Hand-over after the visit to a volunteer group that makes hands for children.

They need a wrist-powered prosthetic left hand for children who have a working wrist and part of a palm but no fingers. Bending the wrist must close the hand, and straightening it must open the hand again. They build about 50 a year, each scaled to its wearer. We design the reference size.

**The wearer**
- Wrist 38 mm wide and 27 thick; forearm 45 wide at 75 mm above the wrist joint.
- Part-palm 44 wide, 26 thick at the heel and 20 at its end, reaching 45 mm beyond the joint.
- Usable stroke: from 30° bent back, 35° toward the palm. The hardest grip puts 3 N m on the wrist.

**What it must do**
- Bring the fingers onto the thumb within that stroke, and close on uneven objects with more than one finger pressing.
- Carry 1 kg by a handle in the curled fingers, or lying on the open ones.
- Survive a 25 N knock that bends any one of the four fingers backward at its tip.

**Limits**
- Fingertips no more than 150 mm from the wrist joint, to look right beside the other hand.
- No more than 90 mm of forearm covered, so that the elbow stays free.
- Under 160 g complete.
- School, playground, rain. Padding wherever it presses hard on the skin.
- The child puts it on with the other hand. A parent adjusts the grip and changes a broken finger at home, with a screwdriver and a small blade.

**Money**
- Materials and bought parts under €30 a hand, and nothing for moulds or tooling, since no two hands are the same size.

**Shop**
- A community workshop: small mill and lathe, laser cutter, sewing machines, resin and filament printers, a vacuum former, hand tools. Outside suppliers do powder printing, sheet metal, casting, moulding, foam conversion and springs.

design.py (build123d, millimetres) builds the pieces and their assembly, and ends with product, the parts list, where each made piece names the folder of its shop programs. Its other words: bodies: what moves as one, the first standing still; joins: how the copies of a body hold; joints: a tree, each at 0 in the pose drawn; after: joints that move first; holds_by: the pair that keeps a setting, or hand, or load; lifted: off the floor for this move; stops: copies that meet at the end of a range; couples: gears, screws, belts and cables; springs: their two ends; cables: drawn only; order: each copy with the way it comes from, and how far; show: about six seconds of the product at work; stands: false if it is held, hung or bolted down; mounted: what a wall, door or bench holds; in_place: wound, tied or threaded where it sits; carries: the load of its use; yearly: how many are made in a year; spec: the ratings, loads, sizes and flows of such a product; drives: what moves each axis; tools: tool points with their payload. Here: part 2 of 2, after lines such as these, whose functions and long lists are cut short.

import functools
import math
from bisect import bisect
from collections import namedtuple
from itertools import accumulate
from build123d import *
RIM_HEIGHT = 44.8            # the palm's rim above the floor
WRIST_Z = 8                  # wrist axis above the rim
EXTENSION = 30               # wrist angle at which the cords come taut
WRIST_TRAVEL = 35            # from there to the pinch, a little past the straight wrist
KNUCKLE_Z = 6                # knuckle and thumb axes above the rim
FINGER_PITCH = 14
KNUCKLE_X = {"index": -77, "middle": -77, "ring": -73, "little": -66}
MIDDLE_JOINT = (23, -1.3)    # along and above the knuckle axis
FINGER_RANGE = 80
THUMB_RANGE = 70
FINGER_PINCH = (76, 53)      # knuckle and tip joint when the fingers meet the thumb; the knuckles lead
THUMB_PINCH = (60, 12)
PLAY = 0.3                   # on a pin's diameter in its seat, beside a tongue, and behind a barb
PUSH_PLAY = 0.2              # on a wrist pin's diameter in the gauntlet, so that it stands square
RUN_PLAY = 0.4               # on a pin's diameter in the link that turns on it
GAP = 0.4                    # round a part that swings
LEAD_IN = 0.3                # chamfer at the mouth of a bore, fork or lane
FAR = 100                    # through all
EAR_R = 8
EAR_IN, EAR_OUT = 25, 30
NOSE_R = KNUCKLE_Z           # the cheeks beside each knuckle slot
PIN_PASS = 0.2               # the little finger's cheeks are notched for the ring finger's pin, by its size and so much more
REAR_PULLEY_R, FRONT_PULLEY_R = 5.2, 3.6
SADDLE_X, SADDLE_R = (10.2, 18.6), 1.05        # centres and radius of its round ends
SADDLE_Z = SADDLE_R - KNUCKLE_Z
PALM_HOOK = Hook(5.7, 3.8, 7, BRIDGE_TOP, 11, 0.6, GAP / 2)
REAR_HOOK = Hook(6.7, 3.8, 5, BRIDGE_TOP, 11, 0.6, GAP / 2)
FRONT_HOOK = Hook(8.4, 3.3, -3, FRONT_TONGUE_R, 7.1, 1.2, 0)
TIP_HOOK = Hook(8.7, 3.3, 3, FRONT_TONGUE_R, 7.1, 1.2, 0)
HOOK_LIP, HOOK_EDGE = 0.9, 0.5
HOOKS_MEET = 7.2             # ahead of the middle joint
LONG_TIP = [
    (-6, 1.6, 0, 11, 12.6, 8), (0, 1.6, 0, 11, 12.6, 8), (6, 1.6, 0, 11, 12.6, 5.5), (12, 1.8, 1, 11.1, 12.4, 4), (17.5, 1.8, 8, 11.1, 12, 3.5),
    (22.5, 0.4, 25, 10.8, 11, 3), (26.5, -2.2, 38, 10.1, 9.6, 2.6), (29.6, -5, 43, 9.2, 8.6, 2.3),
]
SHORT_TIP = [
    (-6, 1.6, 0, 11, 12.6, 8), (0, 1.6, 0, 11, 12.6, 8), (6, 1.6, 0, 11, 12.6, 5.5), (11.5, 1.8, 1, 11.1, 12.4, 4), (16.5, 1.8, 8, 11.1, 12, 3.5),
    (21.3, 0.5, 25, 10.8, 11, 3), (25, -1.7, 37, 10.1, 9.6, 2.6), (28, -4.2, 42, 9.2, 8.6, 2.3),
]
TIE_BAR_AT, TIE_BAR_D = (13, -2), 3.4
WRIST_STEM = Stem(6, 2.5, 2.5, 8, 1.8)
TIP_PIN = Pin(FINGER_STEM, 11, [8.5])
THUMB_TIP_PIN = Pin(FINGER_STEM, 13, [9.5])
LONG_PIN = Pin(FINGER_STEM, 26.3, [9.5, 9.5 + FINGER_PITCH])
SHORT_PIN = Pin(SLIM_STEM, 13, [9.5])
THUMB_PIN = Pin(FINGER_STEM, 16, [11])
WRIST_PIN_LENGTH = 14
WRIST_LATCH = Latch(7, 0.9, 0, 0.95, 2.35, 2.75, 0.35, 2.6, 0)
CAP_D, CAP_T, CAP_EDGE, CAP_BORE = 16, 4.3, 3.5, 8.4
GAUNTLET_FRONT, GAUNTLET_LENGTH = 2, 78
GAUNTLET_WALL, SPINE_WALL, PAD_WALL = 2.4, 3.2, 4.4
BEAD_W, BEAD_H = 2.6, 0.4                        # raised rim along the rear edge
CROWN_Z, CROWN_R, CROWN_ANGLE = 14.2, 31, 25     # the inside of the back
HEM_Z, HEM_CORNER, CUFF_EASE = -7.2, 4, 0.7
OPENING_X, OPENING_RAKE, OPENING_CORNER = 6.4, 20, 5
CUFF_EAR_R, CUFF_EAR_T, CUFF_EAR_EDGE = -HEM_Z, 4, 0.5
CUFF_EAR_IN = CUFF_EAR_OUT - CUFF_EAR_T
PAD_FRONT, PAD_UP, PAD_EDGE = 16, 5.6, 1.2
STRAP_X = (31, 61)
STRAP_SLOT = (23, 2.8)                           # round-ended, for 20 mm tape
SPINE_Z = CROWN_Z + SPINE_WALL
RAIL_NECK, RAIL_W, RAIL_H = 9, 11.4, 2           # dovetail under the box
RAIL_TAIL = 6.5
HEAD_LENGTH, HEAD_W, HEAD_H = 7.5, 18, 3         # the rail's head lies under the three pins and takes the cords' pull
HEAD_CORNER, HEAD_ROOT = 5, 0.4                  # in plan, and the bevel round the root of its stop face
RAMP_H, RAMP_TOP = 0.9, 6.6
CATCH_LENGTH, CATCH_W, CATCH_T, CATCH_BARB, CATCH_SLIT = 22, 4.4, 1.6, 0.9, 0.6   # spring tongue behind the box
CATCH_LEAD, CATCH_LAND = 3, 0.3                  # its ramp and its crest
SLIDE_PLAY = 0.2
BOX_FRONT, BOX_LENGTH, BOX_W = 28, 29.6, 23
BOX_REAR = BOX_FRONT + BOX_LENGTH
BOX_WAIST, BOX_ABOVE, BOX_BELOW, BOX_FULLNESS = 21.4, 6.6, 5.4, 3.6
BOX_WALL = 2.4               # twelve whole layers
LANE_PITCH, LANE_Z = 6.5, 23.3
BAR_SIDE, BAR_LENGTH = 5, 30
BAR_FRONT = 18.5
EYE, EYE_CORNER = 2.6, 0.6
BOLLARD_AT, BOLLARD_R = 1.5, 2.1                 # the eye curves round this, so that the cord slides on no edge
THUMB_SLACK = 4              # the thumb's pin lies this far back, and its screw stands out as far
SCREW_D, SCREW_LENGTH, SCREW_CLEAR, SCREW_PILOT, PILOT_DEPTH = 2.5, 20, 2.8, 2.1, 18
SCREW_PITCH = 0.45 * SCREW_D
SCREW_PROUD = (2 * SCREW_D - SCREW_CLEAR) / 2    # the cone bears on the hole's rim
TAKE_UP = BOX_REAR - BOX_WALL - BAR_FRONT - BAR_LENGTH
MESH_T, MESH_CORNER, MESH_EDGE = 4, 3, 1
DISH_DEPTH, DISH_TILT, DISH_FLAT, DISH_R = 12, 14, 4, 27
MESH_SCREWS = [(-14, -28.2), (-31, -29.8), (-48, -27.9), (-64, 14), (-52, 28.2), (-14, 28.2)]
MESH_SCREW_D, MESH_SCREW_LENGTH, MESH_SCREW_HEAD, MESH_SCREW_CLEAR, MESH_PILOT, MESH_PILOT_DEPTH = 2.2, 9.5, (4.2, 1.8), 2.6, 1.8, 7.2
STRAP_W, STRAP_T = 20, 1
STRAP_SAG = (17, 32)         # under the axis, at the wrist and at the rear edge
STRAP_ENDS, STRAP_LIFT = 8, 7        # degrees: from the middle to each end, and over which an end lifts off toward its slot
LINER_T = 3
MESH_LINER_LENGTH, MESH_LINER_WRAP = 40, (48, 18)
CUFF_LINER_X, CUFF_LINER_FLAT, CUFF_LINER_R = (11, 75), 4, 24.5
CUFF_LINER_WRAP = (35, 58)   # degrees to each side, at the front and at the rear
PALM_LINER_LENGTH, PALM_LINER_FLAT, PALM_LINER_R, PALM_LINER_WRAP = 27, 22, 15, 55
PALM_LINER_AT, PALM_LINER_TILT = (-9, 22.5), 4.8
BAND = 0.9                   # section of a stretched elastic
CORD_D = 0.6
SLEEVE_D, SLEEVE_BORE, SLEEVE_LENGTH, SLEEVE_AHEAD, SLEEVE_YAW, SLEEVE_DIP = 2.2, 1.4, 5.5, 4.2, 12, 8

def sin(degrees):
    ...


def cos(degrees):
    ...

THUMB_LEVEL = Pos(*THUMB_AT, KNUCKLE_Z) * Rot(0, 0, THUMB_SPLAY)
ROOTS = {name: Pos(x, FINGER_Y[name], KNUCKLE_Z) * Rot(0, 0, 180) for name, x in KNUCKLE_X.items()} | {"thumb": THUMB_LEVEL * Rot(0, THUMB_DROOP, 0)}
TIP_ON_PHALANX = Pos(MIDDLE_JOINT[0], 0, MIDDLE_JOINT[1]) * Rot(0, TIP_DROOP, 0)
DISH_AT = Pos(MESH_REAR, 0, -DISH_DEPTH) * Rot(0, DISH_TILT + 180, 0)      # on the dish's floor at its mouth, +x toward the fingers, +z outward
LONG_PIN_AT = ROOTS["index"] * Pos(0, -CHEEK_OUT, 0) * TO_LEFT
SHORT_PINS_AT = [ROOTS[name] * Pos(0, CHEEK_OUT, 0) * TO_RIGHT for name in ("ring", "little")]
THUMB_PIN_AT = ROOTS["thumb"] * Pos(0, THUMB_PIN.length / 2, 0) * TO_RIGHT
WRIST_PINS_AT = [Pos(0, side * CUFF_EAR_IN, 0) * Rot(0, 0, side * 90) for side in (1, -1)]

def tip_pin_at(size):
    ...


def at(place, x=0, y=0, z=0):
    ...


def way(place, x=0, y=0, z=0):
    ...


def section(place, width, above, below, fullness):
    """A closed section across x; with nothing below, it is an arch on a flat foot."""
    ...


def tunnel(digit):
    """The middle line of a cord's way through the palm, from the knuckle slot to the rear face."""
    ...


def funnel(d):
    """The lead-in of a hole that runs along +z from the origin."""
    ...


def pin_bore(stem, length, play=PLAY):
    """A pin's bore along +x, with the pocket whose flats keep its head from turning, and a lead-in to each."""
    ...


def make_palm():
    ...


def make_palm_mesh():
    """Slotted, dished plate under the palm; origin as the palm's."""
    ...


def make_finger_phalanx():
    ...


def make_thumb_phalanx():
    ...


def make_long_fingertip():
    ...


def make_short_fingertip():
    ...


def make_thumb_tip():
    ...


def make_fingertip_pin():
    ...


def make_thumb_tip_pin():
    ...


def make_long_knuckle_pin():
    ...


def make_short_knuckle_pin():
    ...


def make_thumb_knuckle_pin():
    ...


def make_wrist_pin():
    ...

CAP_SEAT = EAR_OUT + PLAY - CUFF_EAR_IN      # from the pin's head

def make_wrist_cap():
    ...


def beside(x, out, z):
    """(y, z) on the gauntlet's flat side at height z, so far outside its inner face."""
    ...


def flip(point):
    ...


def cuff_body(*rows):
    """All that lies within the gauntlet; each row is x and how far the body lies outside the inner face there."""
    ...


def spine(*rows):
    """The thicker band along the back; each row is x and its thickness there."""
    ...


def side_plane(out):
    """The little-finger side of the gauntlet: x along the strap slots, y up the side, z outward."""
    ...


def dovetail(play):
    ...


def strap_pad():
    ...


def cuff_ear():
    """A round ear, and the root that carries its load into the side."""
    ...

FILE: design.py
@functools.cache
def make_gauntlet():
    catch_end, bead = BOX_REAR + CATCH_LEAD, GAUNTLET_LENGTH - BEAD_W
    with BuildPart() as cuff:
        # shell and spine, each with the raised rim at its rear edge
        for shape, wall in ((cuff_body, GAUNTLET_WALL), (spine, SPINE_WALL)):
            add(shape((GAUNTLET_FRONT, wall), (bead - BEAD_H, wall), (bead, wall + BEAD_H), (GAUNTLET_LENGTH, wall + BEAD_H)))
        for part in (strap_pad(), cuff_ear()):
            add(part)
            add(part.mirror(Plane.XZ))
        # front opening
        with BuildSketch(Plane((OPENING_X, 0, 0), x_dir=(cos(OPENING_RAKE), 0, -sin(OPENING_RAKE)), z_dir=(sin(OPENING_RAKE), 0, cos(OPENING_RAKE)))):
            RectangleRounded(FAR, 2 * CUFF_EAR_IN, OPENING_CORNER, align=(Align.MAX, Align.CENTER))
        extrude(amount=FAR / 2, both=True, mode=Mode.SUBTRACT)
        add(cuff_body((-1, 0), (GAUNTLET_LENGTH + 1, 0)), mode=Mode.SUBTRACT)
        # both edges are eased where they meet the forearm
        chamfer([edge for edge in cuff.edges(Select.NEW) if edge.center().X < PAD_FRONT and edge.center().Z > CUFF_EAR_R + 2], CUFF_EASE)
        add(cuff_body((GAUNTLET_LENGTH - 3 * CUFF_EASE, -CUFF_EASE / 2), (GAUNTLET_LENGTH + CUFF_EASE, 1.5 * CUFF_EASE)), mode=Mode.SUBTRACT)
        # hem and rear edge
        with BuildSketch(Plane.XZ):
            with Locations((GAUNTLET_LENGTH, HEM_Z)):
                RectangleRounded(2 * FAR, FAR, HEM_CORNER, align=(Align.MAX, Align.MIN))
        extrude(amount=FAR, both=True, mode=Mode.INTERSECT)
        # strap slots; under each, the pad is sunk for the strap
        with BuildPart(mode=Mode.PRIVATE) as slots:
            with BuildSketch(Plane.XZ.offset(CUFF_EAR_IN / 2)):
                with Locations(*((x, 0) for x in STRAP_X)):
                    SlotOverall(*STRAP_SLOT)
            extrude(amount=FAR)
            with BuildSketch(side_plane(PAD_WALL - STRAP_T)):
                with Locations(*((x, -STRAP_SLOT[1] / 2) for x in STRAP_X)):
                    Rectangle(STRAP_W + 1, -2 * HEM_Z, align=(Align.CENTER, Align.MAX))
            extrude(amount=PAD_WALL)
        add(slots.part, mode=Mode.SUBTRACT)
        add(slots.part.mirror(Plane.XZ), mode=Mode.SUBTRACT)
        # dovetail, with the head that takes the cords' pull
        with BuildPart():
            with BuildSketch(Plane.YZ.offset(BOX_FRONT)):
                add(dovetail(0))
            extrude(amount=BOX_LENGTH + RAIL_TAIL)
            # its round tail leads the box on
            with BuildSketch():
                with Locations((BOX_REAR + RAIL_TAIL, 0)):
                    RectangleRounded(FAR, RAIL_W + 2 * GAP, RAIL_NECK / 2, align=(Align.MAX, Align.CENTER))
            extrude(amount=FAR, mode=Mode.INTERSECT)
        with BuildPart():
            with BuildSketch(Plane.XY.offset(SPINE_Z + HEAD_H)):
                with Locations((BOX_FRONT, 0)):
                    RectangleRounded(2 * HEAD_LENGTH, HEAD_W, HEAD_CORNER)
                split(bisect_by=Plane.YZ.offset(BOX_FRONT), keep=Keep.BOTTOM)
            extrude(amount=-HEAD_H - SPINE_WALL / 2)
        stop_face = cuff.faces().filter_by(Plane.YZ).sort_by_distance((BOX_FRONT, 0, SPINE_Z + HEAD_H))[0]
        chamfer([edge for edge in stop_face.edges() if edge.center().Z < SPINE_Z + HEAD_H - GAP and abs(edge.center().Y) < HEAD_W / 2 - GAP], HEAD_ROOT)
        # the low guide along which the box is pushed on
        for z, width in ((SPINE_Z - GAP, RAIL_NECK), (SPINE_Z + RAMP_H, RAMP_TOP)):
            with BuildSketch(Plane.XY.offset(z)):
                with Locations((catch_end, 0)):
                    Rectangle(GAUNTLET_LENGTH - catch_end - (RAIL_NECK - width), width, align=(Align.MIN, Align.CENTER))
        loft()
        # spring tongue, whose barb rises behind the box
        with BuildSketch(Plane.XY.offset(SPINE_Z + RAIL_H)):
            with Locations((catch_end - CATCH_LENGTH, 0)):
                Rectangle(CATCH_LENGTH + CATCH_SLIT, CATCH_W + 2 * CATCH_SLIT, align=(Align.MIN, Align.CENTER))
        extrude(amount=-2 * NOSE_R, mode=Mode.SUBTRACT)
        with BuildSketch(Plane.XZ):
            top, root, barb = SPINE_Z + RAIL_H, catch_end - CATCH_LENGTH - 1, BOX_REAR + PLAY
            Polygon((root, top), (root, top - CATCH_T), (catch_end, top - CATCH_T), (catch_end, top), (barb + CATCH_LAND, top + CATCH_BARB), (barb, top + CATCH_BARB), (barb, top), align=None)
        extrude(amount=CATCH_W / 2, both=True)
        with Locations(*WRIST_PINS_AT):
            add(pin_bore(WRIST_STEM, 2 * CUFF_EAR_T, PUSH_PLAY), mode=Mode.SUBTRACT)
    return cuff.part


# ================================================================ tensioner
LANES = {"thumb": LANE_PITCH, "index pair": 0, "ring pair": -LANE_PITCH}


def make_tensioner_box():
    """Origin under its front face, on the gauntlet's axis."""
    with BuildPart() as box:
        extrude(section(Pos(0, 0, BOX_WAIST), BOX_W, BOX_ABOVE, BOX_BELOW, BOX_FULLNESS), amount=BOX_LENGTH, dir=(1, 0, 0))
        chamfer(box.faces().filter_by(Axis.X).edges(), GAP)
        # saddle, dovetail groove and lanes, with a lead-in at the front
        with BuildSketch(Plane.YZ):
            with Locations((0, CROWN_Z - CROWN_R)):
                Circle(CROWN_R + SPINE_WALL + BEAD_H + SLIDE_PLAY)
        extrude(amount=BOX_LENGTH, mode=Mode.SUBTRACT)
        mouth = [(0, SLIDE_PLAY + LEAD_IN), (LEAD_IN, SLIDE_PLAY)]
        for x, play in (*mouth, (BOX_LENGTH, SLIDE_PLAY)):
            with BuildSketch(Plane.YZ.offset(x)):
                add(dovetail(play))
        loft(ruled=True, mode=Mode.SUBTRACT)
        for y in LANES.values():
            for x, play in (*mouth, (BOX_LENGTH - BOX_WALL, SLIDE_PLAY)):
                with BuildSketch(Plane.YZ.offset(x)):
                    with Locations((y, LANE_Z)):
                        RectangleRounded(BAR_SIDE + 2 * play, BAR_SIDE + 2 * play, SLIDE_PLAY + play)
            loft(ruled=True, mode=Mode.SUBTRACT)
        with BuildSketch(Plane.YZ):
            with Locations(*((y, LANE_Z) for y in LANES.values())):
                Circle(SCREW_CLEAR / 2)
        extrude(amount=BOX_LENGTH, mode=Mode.SUBTRACT)
    return box.part


def make_tensioner_pin():
    """Along +x from its front end, with the eye upright."""
    with BuildPart() as bar:
        Box(BAR_LENGTH, BAR_SIDE, BAR_SIDE, align=(Align.MIN, Align.CENTER, Align.CENTER))
        chamfer(bar.edges(), PLAY)
        # the eye runs round a bollard and sinks the cord to the bar's sides
        with BuildSketch():
            with Locations((BOLLARD_AT + BOLLARD_R + EYE / 2, 0)):
                RectangleRounded(EYE, EYE, EYE_CORNER)
        revolve(axis=Axis((BOLLARD_AT, 0, 0), (0, 1, 0)), mode=Mode.SUBTRACT)
        # pilot in which the screw cuts its thread
        with BuildSketch(Plane.YZ.offset(BAR_LENGTH)):
            Circle(SCREW_PILOT / 2)
        extrude(amount=-PILOT_DEPTH, mode=Mode.SUBTRACT)
        with Locations(Pos(BAR_LENGTH, 0, 0) * Rot(0, -90, 0)):
            add(funnel(SCREW_PILOT), mode=Mode.SUBTRACT)
    return bar.part


# ================================================================ foam liners
def liner_section(flat, radius, wrap):
    """A flat middle and two rolled sides; the origin is on top."""
    with BuildSketch() as profile:
        with BuildLine():
            outside, inside = (CenterArc((flat / 2, -radius), r, 90, -wrap) for r in (radius, radius - LINER_T))
            Line(outside @ 1, inside @ 1)
            Polyline(outside @ 0, (0, 0), (0, -LINER_T), inside @ 0)
        make_face()
        mirror(about=Plane.YZ)
    return profile.sketch


def tapered_liner(length, flat, radius, wraps):
    """Self-adhesive foam, from the wrist edge along +x."""
    near, far = wraps
    with BuildPart() as pad:
        for f in (0, 1 / 3, 2 / 3, 1):
            with BuildSketch(Plane.YZ.offset(length * f)):
                add(liner_section(flat, radius, near + (far - near) * f))
        loft()
    return pad.part


def make_gauntlet_liner():
    """In the gauntlet's back, and over the front edge that bears on the wrist."""
    return tapered_liner(CUFF_LINER_X[1] - CUFF_LINER_X[0], CUFF_LINER_FLAT, CUFF_LINER_R, CUFF_LINER_WRAP)


def make_mesh_liner():
    """In the mesh's dish, on which the wearer pushes to close the hand."""
    return tapered_liner(MESH_LINER_LENGTH, DISH_FLAT, DISH_R, MESH_LINER_WRAP)


def make_palm_liner():
    """Self-adhesive foam under the palm's roof, from the wrist edge along -x."""
    with BuildPart() as pad:
        with BuildSketch(Plane.YZ):
            add(liner_section(PALM_LINER_FLAT, PALM_LINER_R, PALM_LINER_WRAP))
        extrude(amount=-PALM_LINER_LENGTH)
    return pad.part


# ================================================================ bought parts
def cross_recess(d):
    with BuildSketch() as cross:
        Rectangle(d, d / 4)
        Rectangle(d / 4, d)
    return cross.sketch


def make_tensioner_screw():
    d, length = SCREW_D, SCREW_LENGTH
    with BuildPart() as screw:
        with BuildSketch(Plane.XZ):
            Polygon((0, 0), (0, -length), (0.1, -length), (d / 2, 1.2 * d - length), (d / 2, -d / 2), (d, 0), align=None)
        revolve(axis=Axis.Z)
        extrude(cross_recess(d), amount=-d / 4, mode=Mode.SUBTRACT)
    return screw.part


def make_mesh_screw():
    d, length, (head_d, head_h) = MESH_SCREW_D, MESH_SCREW_LENGTH, MESH_SCREW_HEAD
    with BuildPart() as screw:
        with BuildSketch(Plane.XZ):
            Polygon((0, head_h), (0, -length), (0.2, -length), (d / 2, 0.8 * d - length), (d / 2, 0), (head_d / 2, 0), (head_d / 2, head_h), align=None)
            fillet(vertices().group_by(Axis.Y)[-1].sort_by(Axis.X)[-1], 0.4 * head_h)
        revolve(axis=Axis.Z)
        extrude(cross_recess(d).moved(Pos(0, 0, head_h)), amount=-head_h / 2, mode=Mode.SUBTRACT)
    return screw.part


def elastic(rear, front):
    """A dental band as it lies stretched round two hooks whose backs meet at x = 0."""
    behind, ahead, width = rear.length - HOOK_LIP, front.length - HOOK_LIP, front.width
    with BuildPart() as band:
        with BuildSketch(Plane.XY.offset(front.seat)):
            with Locations(((ahead - behind) / 2, 0)):
                SlotOverall(behind + ahead + 2 * BAND, width + 2 * BAND)
                SlotOverall(behind + ahead, width, mode=Mode.SUBTRACT)
        extrude(amount=BAND)
    return band.part


def make_knuckle_elastic():
    return elastic(PALM_HOOK, REAR_HOOK)


def make_tip_elastic():
    return elastic(FRONT_HOOK, TIP_HOOK)


def make_crimp_sleeve():
    with BuildPart() as sleeve:
        with BuildSketch(Plane.YZ):
            Circle(SLEEVE_D / 2)
            Circle(SLEEVE_BORE / 2, mode=Mode.SUBTRACT)
        extrude(amount=-SLEEVE_LENGTH)
    return sleeve.part


def under_arm(x):
    """Where a strap hangs at x: the angle to each side at which it leaves the forearm, and a function that gives (y, z) on each of its plies."""
    sag = STRAP_SAG[0] + (STRAP_SAG[1] - STRAP_SAG[0]) * x / GAUNTLET_LENGTH
    leave = beside(x, -STRAP_T, HEM_Z - 3)
    depth = sag + leave.Y
    r = (leave.X ** 2 + depth ** 2) / (2 * depth)
    return math.degrees(math.atan2(leave.X, r - depth)), lambda ply, angle: Vector(0, r - sag) + Vector(sin(angle), -cos(angle)) * (r + ply * STRAP_T)


def strap(middle):
    """Loop tape with its back to the skin. It passes out through a slot on each side, and its ends fold back onto the hook pad."""
    floor = -STRAP_SLOT[1] / 2
    with BuildPart() as tape:
        for x in (middle - STRAP_W / 2, middle + STRAP_W / 2):
            wrap, on = under_arm(x)
            lift = wrap - STRAP_LIFT
            with BuildSketch(Plane.YZ.offset(x)):
                with BuildLine():
                    for ply in (0, 1):
                        ThreePointArc(on(ply, -wrap), on(ply, 0), on(ply, wrap))
                    for side in (Vector, flip):
                        Polyline(*map(side, (on(0, wrap), beside(x, -STRAP_T, floor + STRAP_T), beside(x, PAD_WALL, floor + STRAP_T), beside(x, PAD_WALL, HEM_Z - STRAP_T / 2), on(3, lift))))
                        Polyline(*map(side, (on(1, wrap), beside(x, 0, HEM_Z), beside(x, 0, floor), beside(x, PAD_WALL - STRAP_T, floor), beside(x, PAD_WALL - STRAP_T, HEM_Z), on(2, lift))))
                        for ply in (2, 3):
                            ThreePointArc(*(side(on(ply, angle)) for angle in (lift, lift / 2, STRAP_ENDS)))
                        Line(side(on(2, STRAP_ENDS)), side(on(3, STRAP_ENDS)))
                make_face()
        loft(ruled=True)
    return tape.part


def strap_layer(middle, inner, outer):
    """What lies on a strap's middle, from the level of one ply to that of another."""
    with BuildPart() as tape:
        for x in (middle - STRAP_W / 2, middle + STRAP_W / 2):
            wrap, on = under_arm(x)
            lift = wrap - STRAP_LIFT
            with BuildSketch(Plane.YZ.offset(x)):
                with BuildLine():
                    for ply in (inner, outer):
                        ThreePointArc(on(ply, -lift), on(ply, 0), on(ply, lift))
                    for angle in (-lift, lift):
                        Line(on(inner, angle), on(outer, angle))
                make_face()
        loft(ruled=True)
    return tape.part


def make_front_strap():
    return strap(STRAP_X[0])


def make_rear_strap():
    return strap(STRAP_X[1])


def make_front_hook_pad():
    """Hook tape, sewn on the outside of the strap with its hooks outward."""
    return strap_layer(STRAP_X[0], 1, 2)


def make_rear_hook_pad():
    return strap_layer(STRAP_X[1], 1, 2)


def make_front_strap_liner():
    """Foam on the strap's back, where it presses on the forearm."""
    return strap_layer(STRAP_X[0], -LINER_T / STRAP_T, 0)


def make_rear_strap_liner():
    return strap_layer(STRAP_X[1], -LINER_T / STRAP_T, 0)


# ================================================================ places
HAND = Pos(0, 0, RIM_HEIGHT)
ARM = HAND * Pos(0, 0, WRIST_Z) * Rot(0, -EXTENSION, 0)
PHALANX_AT = {digit: HAND * root for digit, root in ROOTS.items()}
TIP_AT = {digit: place * TIP_ON_PHALANX for digit, place in PHALANX_AT.items()}
SLACK = {lane: THUMB_SLACK if lane == "thumb" else 0 for lane in LANES}
BAR_AT = {lane: ARM * Pos(BAR_FRONT + SLACK[lane], y, LANE_Z) for lane, y in LANES.items()}
SCREW_AT = {lane: place * Pos(BOX_REAR + SCREW_PROUD - BAR_FRONT, 0, 0) * Rot(0, 90, 0) for lane, place in BAR_AT.items()}
SLEEVE_AT = BAR_AT["thumb"] * Pos(BOLLARD_AT, 0, 0) * Rot(0, -SLEEVE_DIP, -SLEEVE_YAW) * Pos(-SLEEVE_AHEAD, 0, 0)

if __name__ == "__main__":
    finger_phalanx, long_tip, short_tip = make_finger_phalanx(), make_long_fingertip(), make_short_fingertip()
    fingertip_pin, short_pin, wrist_pin, cap = make_fingertip_pin(), make_short_knuckle_pin(), make_wrist_pin(), make_wrist_cap()
    bar, screw, mesh_screw = make_tensioner_pin(), make_tensioner_screw(), make_mesh_screw()
    knuckle_elastic, tip_elastic = make_knuckle_elastic(), make_tip_elastic()
    assembly = Compound(children=[
        ARM * make_gauntlet(),  # Gauntlet-1
        HAND * make_palm(),  # Palm-1
        *[ARM * place * wrist_pin for place in WRIST_PINS_AT],  # Wrist pin
        *[ARM * place * Pos(CAP_SEAT, 0, 0) * Rot(0, 90, 0) * cap for place in WRIST_PINS_AT],  # Wrist cap
        *[PHALANX_AT[name] * finger_phalanx for name in KNUCKLE_X],  # Finger phalanx
        PHALANX_AT["thumb"] * make_thumb_phalanx(),  # Thumb phalanx-1
        *[TIP_AT[name] * long_tip for name in ("middle", "ring")],  # Long fingertip
        *[TIP_AT[name] * short_tip for name in ("index", "little")],  # Short fingertip
        TIP_AT["thumb"] * make_thumb_tip(),  # Thumb tip-1
        *[TIP_AT[name] * tip_pin_at(TIP_PIN) * fingertip_pin for name in KNUCKLE_X],  # Fingertip pin
        TIP_AT["thumb"] * tip_pin_at(THUMB_TIP_PIN) * make_thumb_tip_pin(),  # Thumb tip pin-1
        HAND * LONG_PIN_AT * make_long_knuckle_pin(),  # Long knuckle pin-1
        *[HAND * place * short_pin for place in SHORT_PINS_AT],  # Short knuckle pin
        HAND * THUMB_PIN_AT * make_thumb_knuckle_pin(),  # Thumb knuckle pin-1
        *[place * knuckle_elastic for place in PHALANX_AT.values()],  # Knuckle elastic
        *[place * Pos(HOOKS_MEET, 0, 0) * tip_elastic for place in TIP_AT.values()],  # Tip elastic
        ARM * Pos(BOX_FRONT, 0, 0) * make_tensioner_box(),  # Tensioner box-1
        *[place * Rot(90 * (lane != "thumb"), 0, 0) * bar for lane, place in BAR_AT.items()],  # Tensioner pin
        *[place * screw for place in SCREW_AT.values()],  # Tensioner screw
        SLEEVE_AT * make_crimp_sleeve(),  # Crimp sleeve-1
        HAND * make_palm_mesh(),  # Palm mesh-1
        HAND * DISH_AT * make_mesh_liner(),  # Mesh liner-1
        *[HAND * Pos(x, y, -MESH_T) * Rot(180, 0, 0) * mesh_screw for x, y in MESH_SCREWS],  # Mesh screw
        ARM * make_front_strap(),  # Front strap-1
        ARM * make_rear_strap(),  # Rear strap-1
        ARM * make_front_hook_pad(),  # Front hook pad-1
        ARM * make_rear_hook_pad(),  # Rear hook pad-1
        ARM * make_front_strap_liner(),  # Front strap liner-1
        ARM * make_rear_strap_liner(),  # Rear strap liner-1
        ARM * Pos(CUFF_LINER_X[0], 0, CROWN_Z) * make_gauntlet_liner(),  # Gauntlet liner-1
        HAND * Pos(PALM_LINER_AT[0], 0, PALM_LINER_AT[1]) * Rot(0, PALM_LINER_TILT, 0) * make_palm_liner(),  # Palm liner-1
    ])


# ================================================================ product
PHALANX = {name: f"Finger phalanx-{k}" for k, name in enumerate(KNUCKLE_X, 1)} | {"thumb": "Thumb phalanx-1"}
TIP = {"index": "Short fingertip-1", "middle": "Long fingertip-1", "ring": "Long fingertip-2", "little": "Short fingertip-2", "thumb": "Thumb tip-1"}
TIP_PIN_OF = {name: f"Fingertip pin-{k}" for k, name in enumerate(KNUCKLE_X, 1)} | {"thumb": "Thumb tip pin-1"}
RANGE = {name: FINGER_RANGE for name in KNUCKLE_X} | {"thumb": THUMB_RANGE}
NUMBER = {name: k for k, name in enumerate(ROOTS, 1)}
BAR = {lane: f"Tensioner pin-{k}" for k, lane in enumerate(LANES, 1)}
SCREW = {lane: f"Tensioner screw-{k}" for k, lane in enumerate(LANES, 1)}
PAIRS = {"index pair": ("index", "middle"), "ring pair": ("ring", "little")}
KNUCKLE_PINS = {"Long knuckle pin-1": (LONG_PIN_AT, LONG_PIN), "Short knuckle pin-1": (SHORT_PINS_AT[0], SHORT_PIN), "Short knuckle pin-2": (SHORT_PINS_AT[1], SHORT_PIN), "Thumb knuckle pin-1": (THUMB_PIN_AT, THUMB_PIN)}
MESH_SCREW_COPIES = [f"Mesh screw-{k}" for k in range(1, len(MESH_SCREWS) + 1)]
TO_ELBOW = way(ARM, x=1)
FULL_TURNS = 360 / SCREW_PITCH       # degrees of a tensioner screw for one millimetre
PADS = {name: at(TIP_AT[name], rows[-1][0], 0, rows[-1][1]) for name, rows in (("middle", LONG_TIP), ("little", SHORT_TIP))}
JOURNAL_MIDDLE = (EAR_IN - CUFF_EAR_IN + WRIST_PIN_LENGTH - WRIST_LATCH.length) / 2       # from a wrist pin's head
CROOK = at(PHALANX_AT["middle"], SADDLE_X[1], 0, -KNUCKLE_Z)       # where a handle hangs in the curled fingers
STRAPS = {f"{end} strap-1": (f"{end} hook pad-1", f"{end} strap liner-1") for end in ("Front", "Rear")}
CORD_PULL = 34           # in each of the five runs, at 3 N m on the wrist
KNOCK = 25               # N on a fingertip, backward
LOOP_R = BOLLARD_R + CORD_D / 2 + 0.05       # a cord's middle line round a tensioner pin's bollard
YELLOW, WHITE = "#f5c814 plastic", "white plastic"


def printed(name, finish):
    return {name: {"folder": name.lower().replace(" ", "_"), "material": "PLA", "finish": finish}}


def knot_to_wrist(digit):
    """A cord from its knot on the tie bar, under both pivots and through the palm: [body, point, direction]."""
    tip_at, root = TIP_AT[digit], PHALANX_AT[digit]
    (bx, bz), r, lift = TIE_BAR_AT, (TIE_BAR_D + CORD_D) / 2, CORD_D / 2 + 0.05
    run = [[f"{digit} tip", at(tip_at, bx + x, 0, bz + z), way(tip_at, dx, 0, dz)] for x, z, dx, dz in ((-2 * r, 0.4, 1, 0.6), (0, r, 1, 0), (r, 0, 0, -1), (0, -r, -1, 0))]
    run += [[f"{digit} phalanx", at(root, x, 0, z), way(root, x=-1)] for x, z in ((MIDDLE_JOINT[0], MIDDLE_JOINT[1] - FRONT_PULLEY_R - lift), *((x, SADDLE_Z + SADDLE_R + lift) for x in SADDLE_X[::-1]), (0, -REAR_PULLEY_R - lift))]
    level = HAND * THUMB_LEVEL if digit == "thumb" else root
    run += [["palm", at(level, -REAR_PULLEY_R - lift - 0.2 * (digit == "thumb"), 0, 0), way(level, -0.3, 0, 1)]]
    path = tunnel(digit).moved(HAND)
    steps = round(path.length / 5)
    return run + [["palm", path @ f, path % f] for f in (k / steps * (1 - 2 / path.length) for k in range(1, steps + 1))]


def finger_cord(pair):
    """One line from tip to tip; it slides in the pin's eye, so that two fingers share the pull."""
    first, second = PAIRS[pair]
    r, bar = LOOP_R, BAR_AT[pair] * Pos(BOLLARD_AT, 0, CORD_D * (0.5 if pair == "ring pair" else -0.5))
    eye = [[f"{pair} pin", at(bar, r * sin(a), r * cos(a)), way(bar, cos(a), -sin(a))] for a in range(0, 181, 45)]
    return knot_to_wrist(first) + eye + [[body, point, -ahead] for body, point, ahead in knot_to_wrist(second)[::-1]]


def thumb_cord():
    """Through the sleeve, round the eye and back into the sleeve."""
    r, bar, side = LOOP_R, BAR_AT["thumb"] * Pos(BOLLARD_AT, 0, 0), CORD_D / 2 + 0.02
    there = [["thumb pin", at(SLEEVE_AT, x, 0, side), way(SLEEVE_AT, x=1)] for x in (-SLEEVE_LENGTH, 0)]
    eye = [["thumb pin", at(bar, r * sin(a), 0, r * cos(a)), way(bar, cos(a), 0, -sin(a))] for a in range(-30, 211, 60)]
    back = [["thumb pin", at(SLEEVE_AT, x, 0, -side), way(SLEEVE_AT, x=-1)] for x in (0, -SLEEVE_LENGTH)]
    return knot_to_wrist("thumb") + there + eye + back


def band_ends(place, rear, front):
    z = front.seat + BAND / 2
    return at(place, HOOK_LIP - rear.length - BAND, 0, z), at(place, front.length - HOOK_LIP + BAND, 0, z)


def floated(place, digits):
    """A barb that passes through a tongue lifts it within its play."""
    return {PHALANX[digit]: way(place, y=1) * (RUN_PLAY / 2) for digit in digits}


def digit_steps(digit):
    size = THUMB_TIP_PIN if digit == "thumb" else TIP_PIN
    return {"group": digit, "steps": [
        {"put": [PHALANX[digit]]},
        {"put": [TIP[digit]], "from": way(TIP_AT[digit], x=1), "travel": 15},
        {"put": [TIP_PIN_OF[digit]], "from": way(TIP_AT[digit], y=-1), "travel": size.length + 2, "aside": floated(TIP_AT[digit] * tip_pin_at(size), [digit])}]}


def pin_step(copy, *digits):
    place, size = KNUCKLE_PINS[copy]
    return {"put": [copy], "from": way(place, x=-1), "travel": size.length + FINGER_PITCH + 2, "aside": floated(place, digits)}


def ring_pin_step(copy):
    """It is laid into the notch from the front, then pushed home."""
    place, size = KNUCKLE_PINS[copy]
    return {"put": [copy], "path": [way(place, x=-1) * (size.length + PIN_PASS / 2), way(ROOTS["ring"], x=1) * 2 * NOSE_R], "aside": floated(place, ["ring"])}


def digit_step(digit):
    return {"put": [f"@{digit}"], "from": way(ROOTS[digit], x=1), "travel": 20}


def strap_steps(tape, pad, liner):
    """The pad and the liner are sewn on before the strap is threaded."""
    name = tape[:-2].lower()
    return [{"group": name, "steps": [{"put": [pad]}, {"put": [tape], "in_place": "opened"}, {"put": [liner], "in_place": "opened"}]}, {"put": [f"@{name}"], "in_place": "threaded"}]


product = {
    "name": "UnLimbited wrist-powered prosthetic hand, left",
    "yearly": 50,            # a volunteer group prints each hand to its wearer's size
    "pieces": {
        **printed("Palm", YELLOW), **printed("Palm mesh", YELLOW), **printed("Gauntlet", WHITE),
        **printed("Finger phalanx", WHITE), **printed("Thumb phalanx", WHITE),
        **printed("Long fingertip", YELLOW), **printed("Short fingertip", YELLOW), **printed("Thumb tip", YELLOW),
        **printed("Fingertip pin", WHITE), **printed("Thumb tip pin", WHITE),
        **printed("Long knuckle pin", YELLOW), **printed("Short knuckle pin", YELLOW), **printed("Thumb knuckle pin", YELLOW),
        **printed("Wrist pin", YELLOW), **printed("Wrist cap", WHITE),
        **printed("Tensioner box", YELLOW), **printed("Tensioner pin", WHITE),
        "Gauntlet liner": {"folder": "gauntlet_liner", "material": "foam", "finish": "white foam"},
        "Palm liner": {"folder": "palm_liner", "material": "foam", "finish": "white foam"},
        "Mesh liner": {"folder": "mesh_liner", "material": "foam", "finish": "white foam"},
        "Tensioner screw": {"bought": f"WOOD {SCREW_D}x{SCREW_LENGTH}", "finish": "zinc steel"},
        "Mesh screw": {"bought": f"TAPPING {MESH_SCREW_D}x{MESH_SCREW_LENGTH}", "finish": "zinc steel"},
        # One size of band serves all ten joints. The tip's longer hooks stretch it more and its cord has the shorter arm, so a knuckle
        # starts to close at 1.1 N of cord and a tip joint at 1.9 N. They are drawn as they lie stretched, with a square section
        "Knuckle elastic": {"bought": "latex-free dental elastic band 6.4 mm (1/4 in), extra heavy", "material": "TPU", "finish": "#ead9a8 rubber", "grams": 0.03},
        "Tip elastic": {"bought": "latex-free dental elastic band 6.4 mm (1/4 in), extra heavy", "material": "TPU", "finish": "#ead9a8 rubber", "grams": 0.03},
        "Crimp sleeve": {"bought": "fishing line crimp sleeve, bore 1.4", "material": "copper", "finish": "blackened steel", "grams": 0.1},
        "Front strap": {"bought": "loop tape 20 wide, cut to 160", "material": "fabric", "finish": "white fabric", "grams": 1.2},
        "Rear strap": {"bought": "loop tape 20 wide, cut to 185", "material": "fabric", "finish": "white fabric", "grams": 1.5},
        "Front hook pad": {"bought": "hook tape 20 wide, cut to 50", "material": "fabric", "finish": "white fabric", "grams": 0.4},
        "Rear hook pad": {"bought": "hook tape 20 wide, cut to 65", "material": "fabric", "finish": "white fabric", "grams": 0.5},
        "Front strap liner": {"bought": "self-adhesive foam 3 thick, cut to 20 x 48", "material": "foam", "finish": "white foam", "grams": 0.4},
        "Rear strap liner": {"bought": "self-adhesive foam 3 thick, cut to 20 x 60", "material": "foam", "finish": "white foam", "grams": 0.5},
    },
    "bodies": {
        "gauntlet": ["Gauntlet-1", "Gauntlet liner-1", "Tensioner box-1", "Wrist pin-1", "Wrist pin-2", "Wrist cap-1", "Wrist cap-2", *STRAPS, *(copy for layers in STRAPS.values() for copy in layers)],
        "palm": ["Palm-1", "Palm mesh-1", "Palm liner-1", "Mesh liner-1", *KNUCKLE_PINS, *MESH_SCREW_COPIES],
        # An elastic spans two bodies (see springs); it is listed with the phalanx
        **{f"{digit} phalanx": [PHALANX[digit], f"Knuckle elastic-{NUMBER[digit]}", f"Tip elastic-{NUMBER[digit]}"] for digit in ROOTS},
        **{f"{digit} tip": [TIP[digit], TIP_PIN_OF[digit]] for digit in ROOTS},
        # The sleeve rides on the thumb's cord; it is listed with that cord's pin
        **{f"{lane} pin": [BAR[lane]] + ["Crimp sleeve-1"] * (lane == "thumb") for lane in LANES},
        **{f"{lane} screw": [SCREW[lane]] for lane in LANES},
    },
    "joins": [
        *[[TIP_PIN_OF[digit], TIP[digit], "snap"] for digit in ROOTS],
        *[[copy, "Palm-1", "snap"] for copy in KNUCKLE_PINS],
        ["Wrist cap-1", "Wrist pin-1", "snap"], ["Wrist cap-2", "Wrist pin-2", "snap"],
        ["Tensioner box-1", "Gauntlet-1", "snap"],
        ["Gauntlet liner-1", "Gauntlet-1", "glue"], ["Palm liner-1", "Palm-1", "glue"], ["Mesh liner-1", "Palm mesh-1", "glue"],      # the foam's own adhesive
        *[[pad, tape, "sew"] for tape, (pad, _) in STRAPS.items()],
        *[[liner, tape, "glue"] for tape, (_, liner) in STRAPS.items()],      # the pad's seam runs through it too
    ],
    "joints": [
        {"name": "wrist", "type": "hinge", "on": "gauntlet", "moves": "palm", "at": ARM.position, "axis": [0, -1, 0], "range": [0, WRIST_TRAVEL], "holds_by": "hand", "lifted": True},
        *[{"name": f"{digit} {joint}", "type": "hinge", "on": on, "moves": f"{digit} {link}", "at": place.position, "axis": way(place, y=1), "range": [0, RANGE[digit]]}
          for digit in ROOTS for joint, on, link, place in (("knuckle", "palm", "phalanx", PHALANX_AT[digit]), ("tip joint", f"{digit} phalanx", "tip", TIP_AT[digit]))],
        # Each pin floats in its lane: the cord draws it forward until the screw's head bears on the box.
        *[{"name": f"{lane} tension", "type": "slide", "on": "gauntlet", "moves": f"{lane} pin", "at": BAR_AT[lane].position, "axis": TO_ELBOW, "range": [-SLACK[lane], TAKE_UP - SLACK[lane]], "holds_by": "load"} for lane in LANES],
        *[{"name": f"{lane} screw", "type": "screw", "on": f"{lane} pin", "moves": f"{lane} screw", "at": SCREW_AT[lane].position, "axis": -TO_ELBOW, "pitch": SCREW_PITCH,
           "range": [0, TAKE_UP * FULL_TURNS], "after": {f"{lane} tension": TAKE_UP - SLACK[lane]}} for lane in LANES],
    ],
    "stops": [
        {"joint": "wrist", "at": WRIST_TRAVEL, "between": [TIP["thumb"], TIP["middle"]]},
        *[{"joint": f"{digit} knuckle", "at": 0, "between": [PHALANX[digit], "Palm-1"]} for digit in ROOTS],
        *[{"joint": f"{digit} tip joint", "at": 0, "between": [TIP[digit], PHALANX[digit]]} for digit in ROOTS],
        *[{"joint": f"{digit} tip joint", "at": RANGE[digit], "between": [TIP[digit], PHALANX[digit]]} for digit in ROOTS],
        *[{"joint": f"{lane} tension", "at": -SLACK[lane], "between": [SCREW[lane], "Tensioner box-1"]} for lane in LANES],
        *[{"joint": f"{lane} tension", "at": TAKE_UP - SLACK[lane], "between": [BAR[lane], "Tensioner box-1"]} for lane in LANES],
    ],

    # The cords cross 18 mm above the wrist axis: its travel draws 11.1 mm, which the two joints of a finger take up; the thumb's
    # pin first slides 4 mm to its stop. One cord serves both joints of a digit: the knuckle starts, and the tip follows once the
    # knuckle's elastic has stiffened or the phalanx meets something. Here each joint runs evenly to its angle at the pinch
    "couples": [
        *[{"follows": f"{digit} {joint}", "drive": "wrist", "ratio": angle / WRIST_TRAVEL, "cable": True}
          for digit in ROOTS for joint, angle in zip(("knuckle", "tip joint"), THUMB_PINCH if digit == "thumb" else FINGER_PINCH)],
    ],
    "springs": [
        *[{"copy": f"Knuckle elastic-{NUMBER[digit]}", "from": ["palm", a], "to": [f"{digit} phalanx", b]} for digit in ROOTS for a, b in [band_ends(PHALANX_AT[digit], PALM_HOOK, REAR_HOOK)]],
        *[{"copy": f"Tip elastic-{NUMBER[digit]}", "from": [f"{digit} phalanx", a], "to": [f"{digit} tip", b]} for digit in ROOTS for a, b in [band_ends(TIP_AT[digit] * Pos(HOOKS_MEET, 0, 0), FRONT_HOOK, TIP_HOOK)]],
    ],
    # No motor, board or supply: three cords of 445 N fishing line carry the wearer's force, 170 N in all at 3 N m.
    # They are threaded and tied after the wrist caps are on; a knot is drawn as one turn round its bar
    "cables": [{"d": CORD_D, "finish": "#b9b2ad plastic", "through": run} for run in (*map(finger_cord, PAIRS), thumb_cord())],
    "order": [
        {"put": ["Palm-1"]},
        *map(digit_steps, ROOTS),
        digit_step("index"), digit_step("middle"), pin_step("Long knuckle pin-1", "index", "middle"),
        digit_step("ring"), ring_pin_step("Short knuckle pin-1"),
        digit_step("little"), pin_step("Short knuckle pin-2", "little"),
        digit_step("thumb"), pin_step("Thumb knuckle pin-1", "thumb"),
        {"put": [f"{kind} elastic-{k}" for kind in ("Knuckle", "Tip") for k in NUMBER.values()], "in_place": "opened"},
        {"group": "cuff", "steps": [
            {"put": ["Gauntlet-1"]},
            {"put": ["Tensioner box-1"], "from": TO_ELBOW, "travel": GAUNTLET_LENGTH - BOX_FRONT + 2},
            {"put": list(BAR.values()), "from": -TO_ELBOW, "travel": BAR_LENGTH},
            {"put": list(SCREW.values()), "from": TO_ELBOW, "travel": SCREW_LENGTH + 2}]},
        {"put": ["@cuff"], "from": [1, 0, 0], "travel": 25},
        *[{"put": [f"Wrist pin-{k}"], "from": way(place, x=-1), "travel": WRIST_PIN_LENGTH + 2} for k, place in enumerate(WRIST_PINS_AT, 1)],
        *[{"put": [f"Wrist cap-{k}"], "from": way(place, x=1), "travel": 2 * CAP_T} for k, place in enumerate(WRIST_PINS_AT, 1)],
        {"put": ["Crimp sleeve-1"], "in_place": "threaded"},
        {"put": ["Palm liner-1"], "from": [0, 0, -1], "travel": 30},
        {"put": ["Gauntlet liner-1"], "from": way(ARM, z=-1), "travel": 30},
        {"group": "mesh", "steps": [{"put": ["Palm mesh-1"]}, {"put": ["Mesh liner-1"], "from": way(DISH_AT, z=-1), "travel": 20}]},
        {"put": ["@mesh"], "from": [0, 0, -1], "travel": 10},
        {"put": MESH_SCREW_COPIES, "from": [0, 0, -1], "travel": MESH_SCREW_LENGTH + 2},
        *[step for tape, layers in STRAPS.items() for step in strap_steps(tape, *layers)],
    ],
    "show": [
        {"move": {"wrist": WRIST_TRAVEL, "thumb tension": -THUMB_SLACK}, "seconds": 1.7},
        {"move": {"wrist": 0}, "seconds": 1.4},
        {"move": {"wrist": WRIST_TRAVEL}, "seconds": 1.4},
        {"move": {"wrist": 0}, "seconds": 1.5},
    ],
    "drives": [],            # body-powered: the wearer's wrist is the only drive
    # The 1 kg hangs by a handle in the curled fingers, 19 mm from the knuckles: 190 of their 400 N mm. By friction alone the bare
    # pads hold about 0.3 kg on a 50 mm cylinder, and at this size they do not reach round a litre bottle.
    "tools": [{"on": PHALANX["middle"], "at": CROOK, "payload_kg": 1}],
    "carries": [{"on": [TIP[name] for name in KNUCKLE_X], "newtons": 10, "way": [0, 0, 1]}],      # the same weight lying on the open fingers, against their stops
    "stands": False,
    "mounted": ["Gauntlet-1"],       # not bolted: the two straps hold it to the forearm
    "spec": {
        "grams": 126,
        # 400 N mm is what the four knuckles give together for 3 N m at the wrist, after friction and elastics; it is put on one
        "work": [{"drive": "wrist", "by": "hand", "out": "middle knuckle", "travel": FINGER_PINCH[0], "newtons": 400}],
        "loads": [
            # a knock that bends one finger backward
            *[{"on": TIP[name], "newtons": KNOCK, "way": [0, 0, 1], "at": pad} for name, pad in PADS.items()],
            # the hardest grip: all five runs on the box, the same through the palm's ears into the two wrist pins,
            # each finger pair's cord on its pin, and the wearer's palm on the mesh
            {"on": "Tensioner box-1", "newtons": len(ROOTS) * CORD_PULL, "way": -TO_ELBOW, "at": at(ARM, BOX_REAR, 0, LANE_Z)},
            *[{"on": "Palm-1", "newtons": len(ROOTS) * CORD_PULL / 2, "way": TO_ELBOW, "at": at(ARM * place, JOURNAL_MIDDLE) - TO_ELBOW * EAR_R} for place in WRIST_PINS_AT],
            *[{"on": BAR[pair], "newtons": 2 * CORD_PULL, "way": -TO_ELBOW, "at": at(BAR_AT[pair], BOLLARD_AT + BOLLARD_R)} for pair in PAIRS],
            {"on": "Palm mesh-1", "newtons": 86, "way": [0, 0, -1], "at": at(HAND * DISH_AT, MESH_LINER_LENGTH * 2 / 3)},
        ],
    },
}
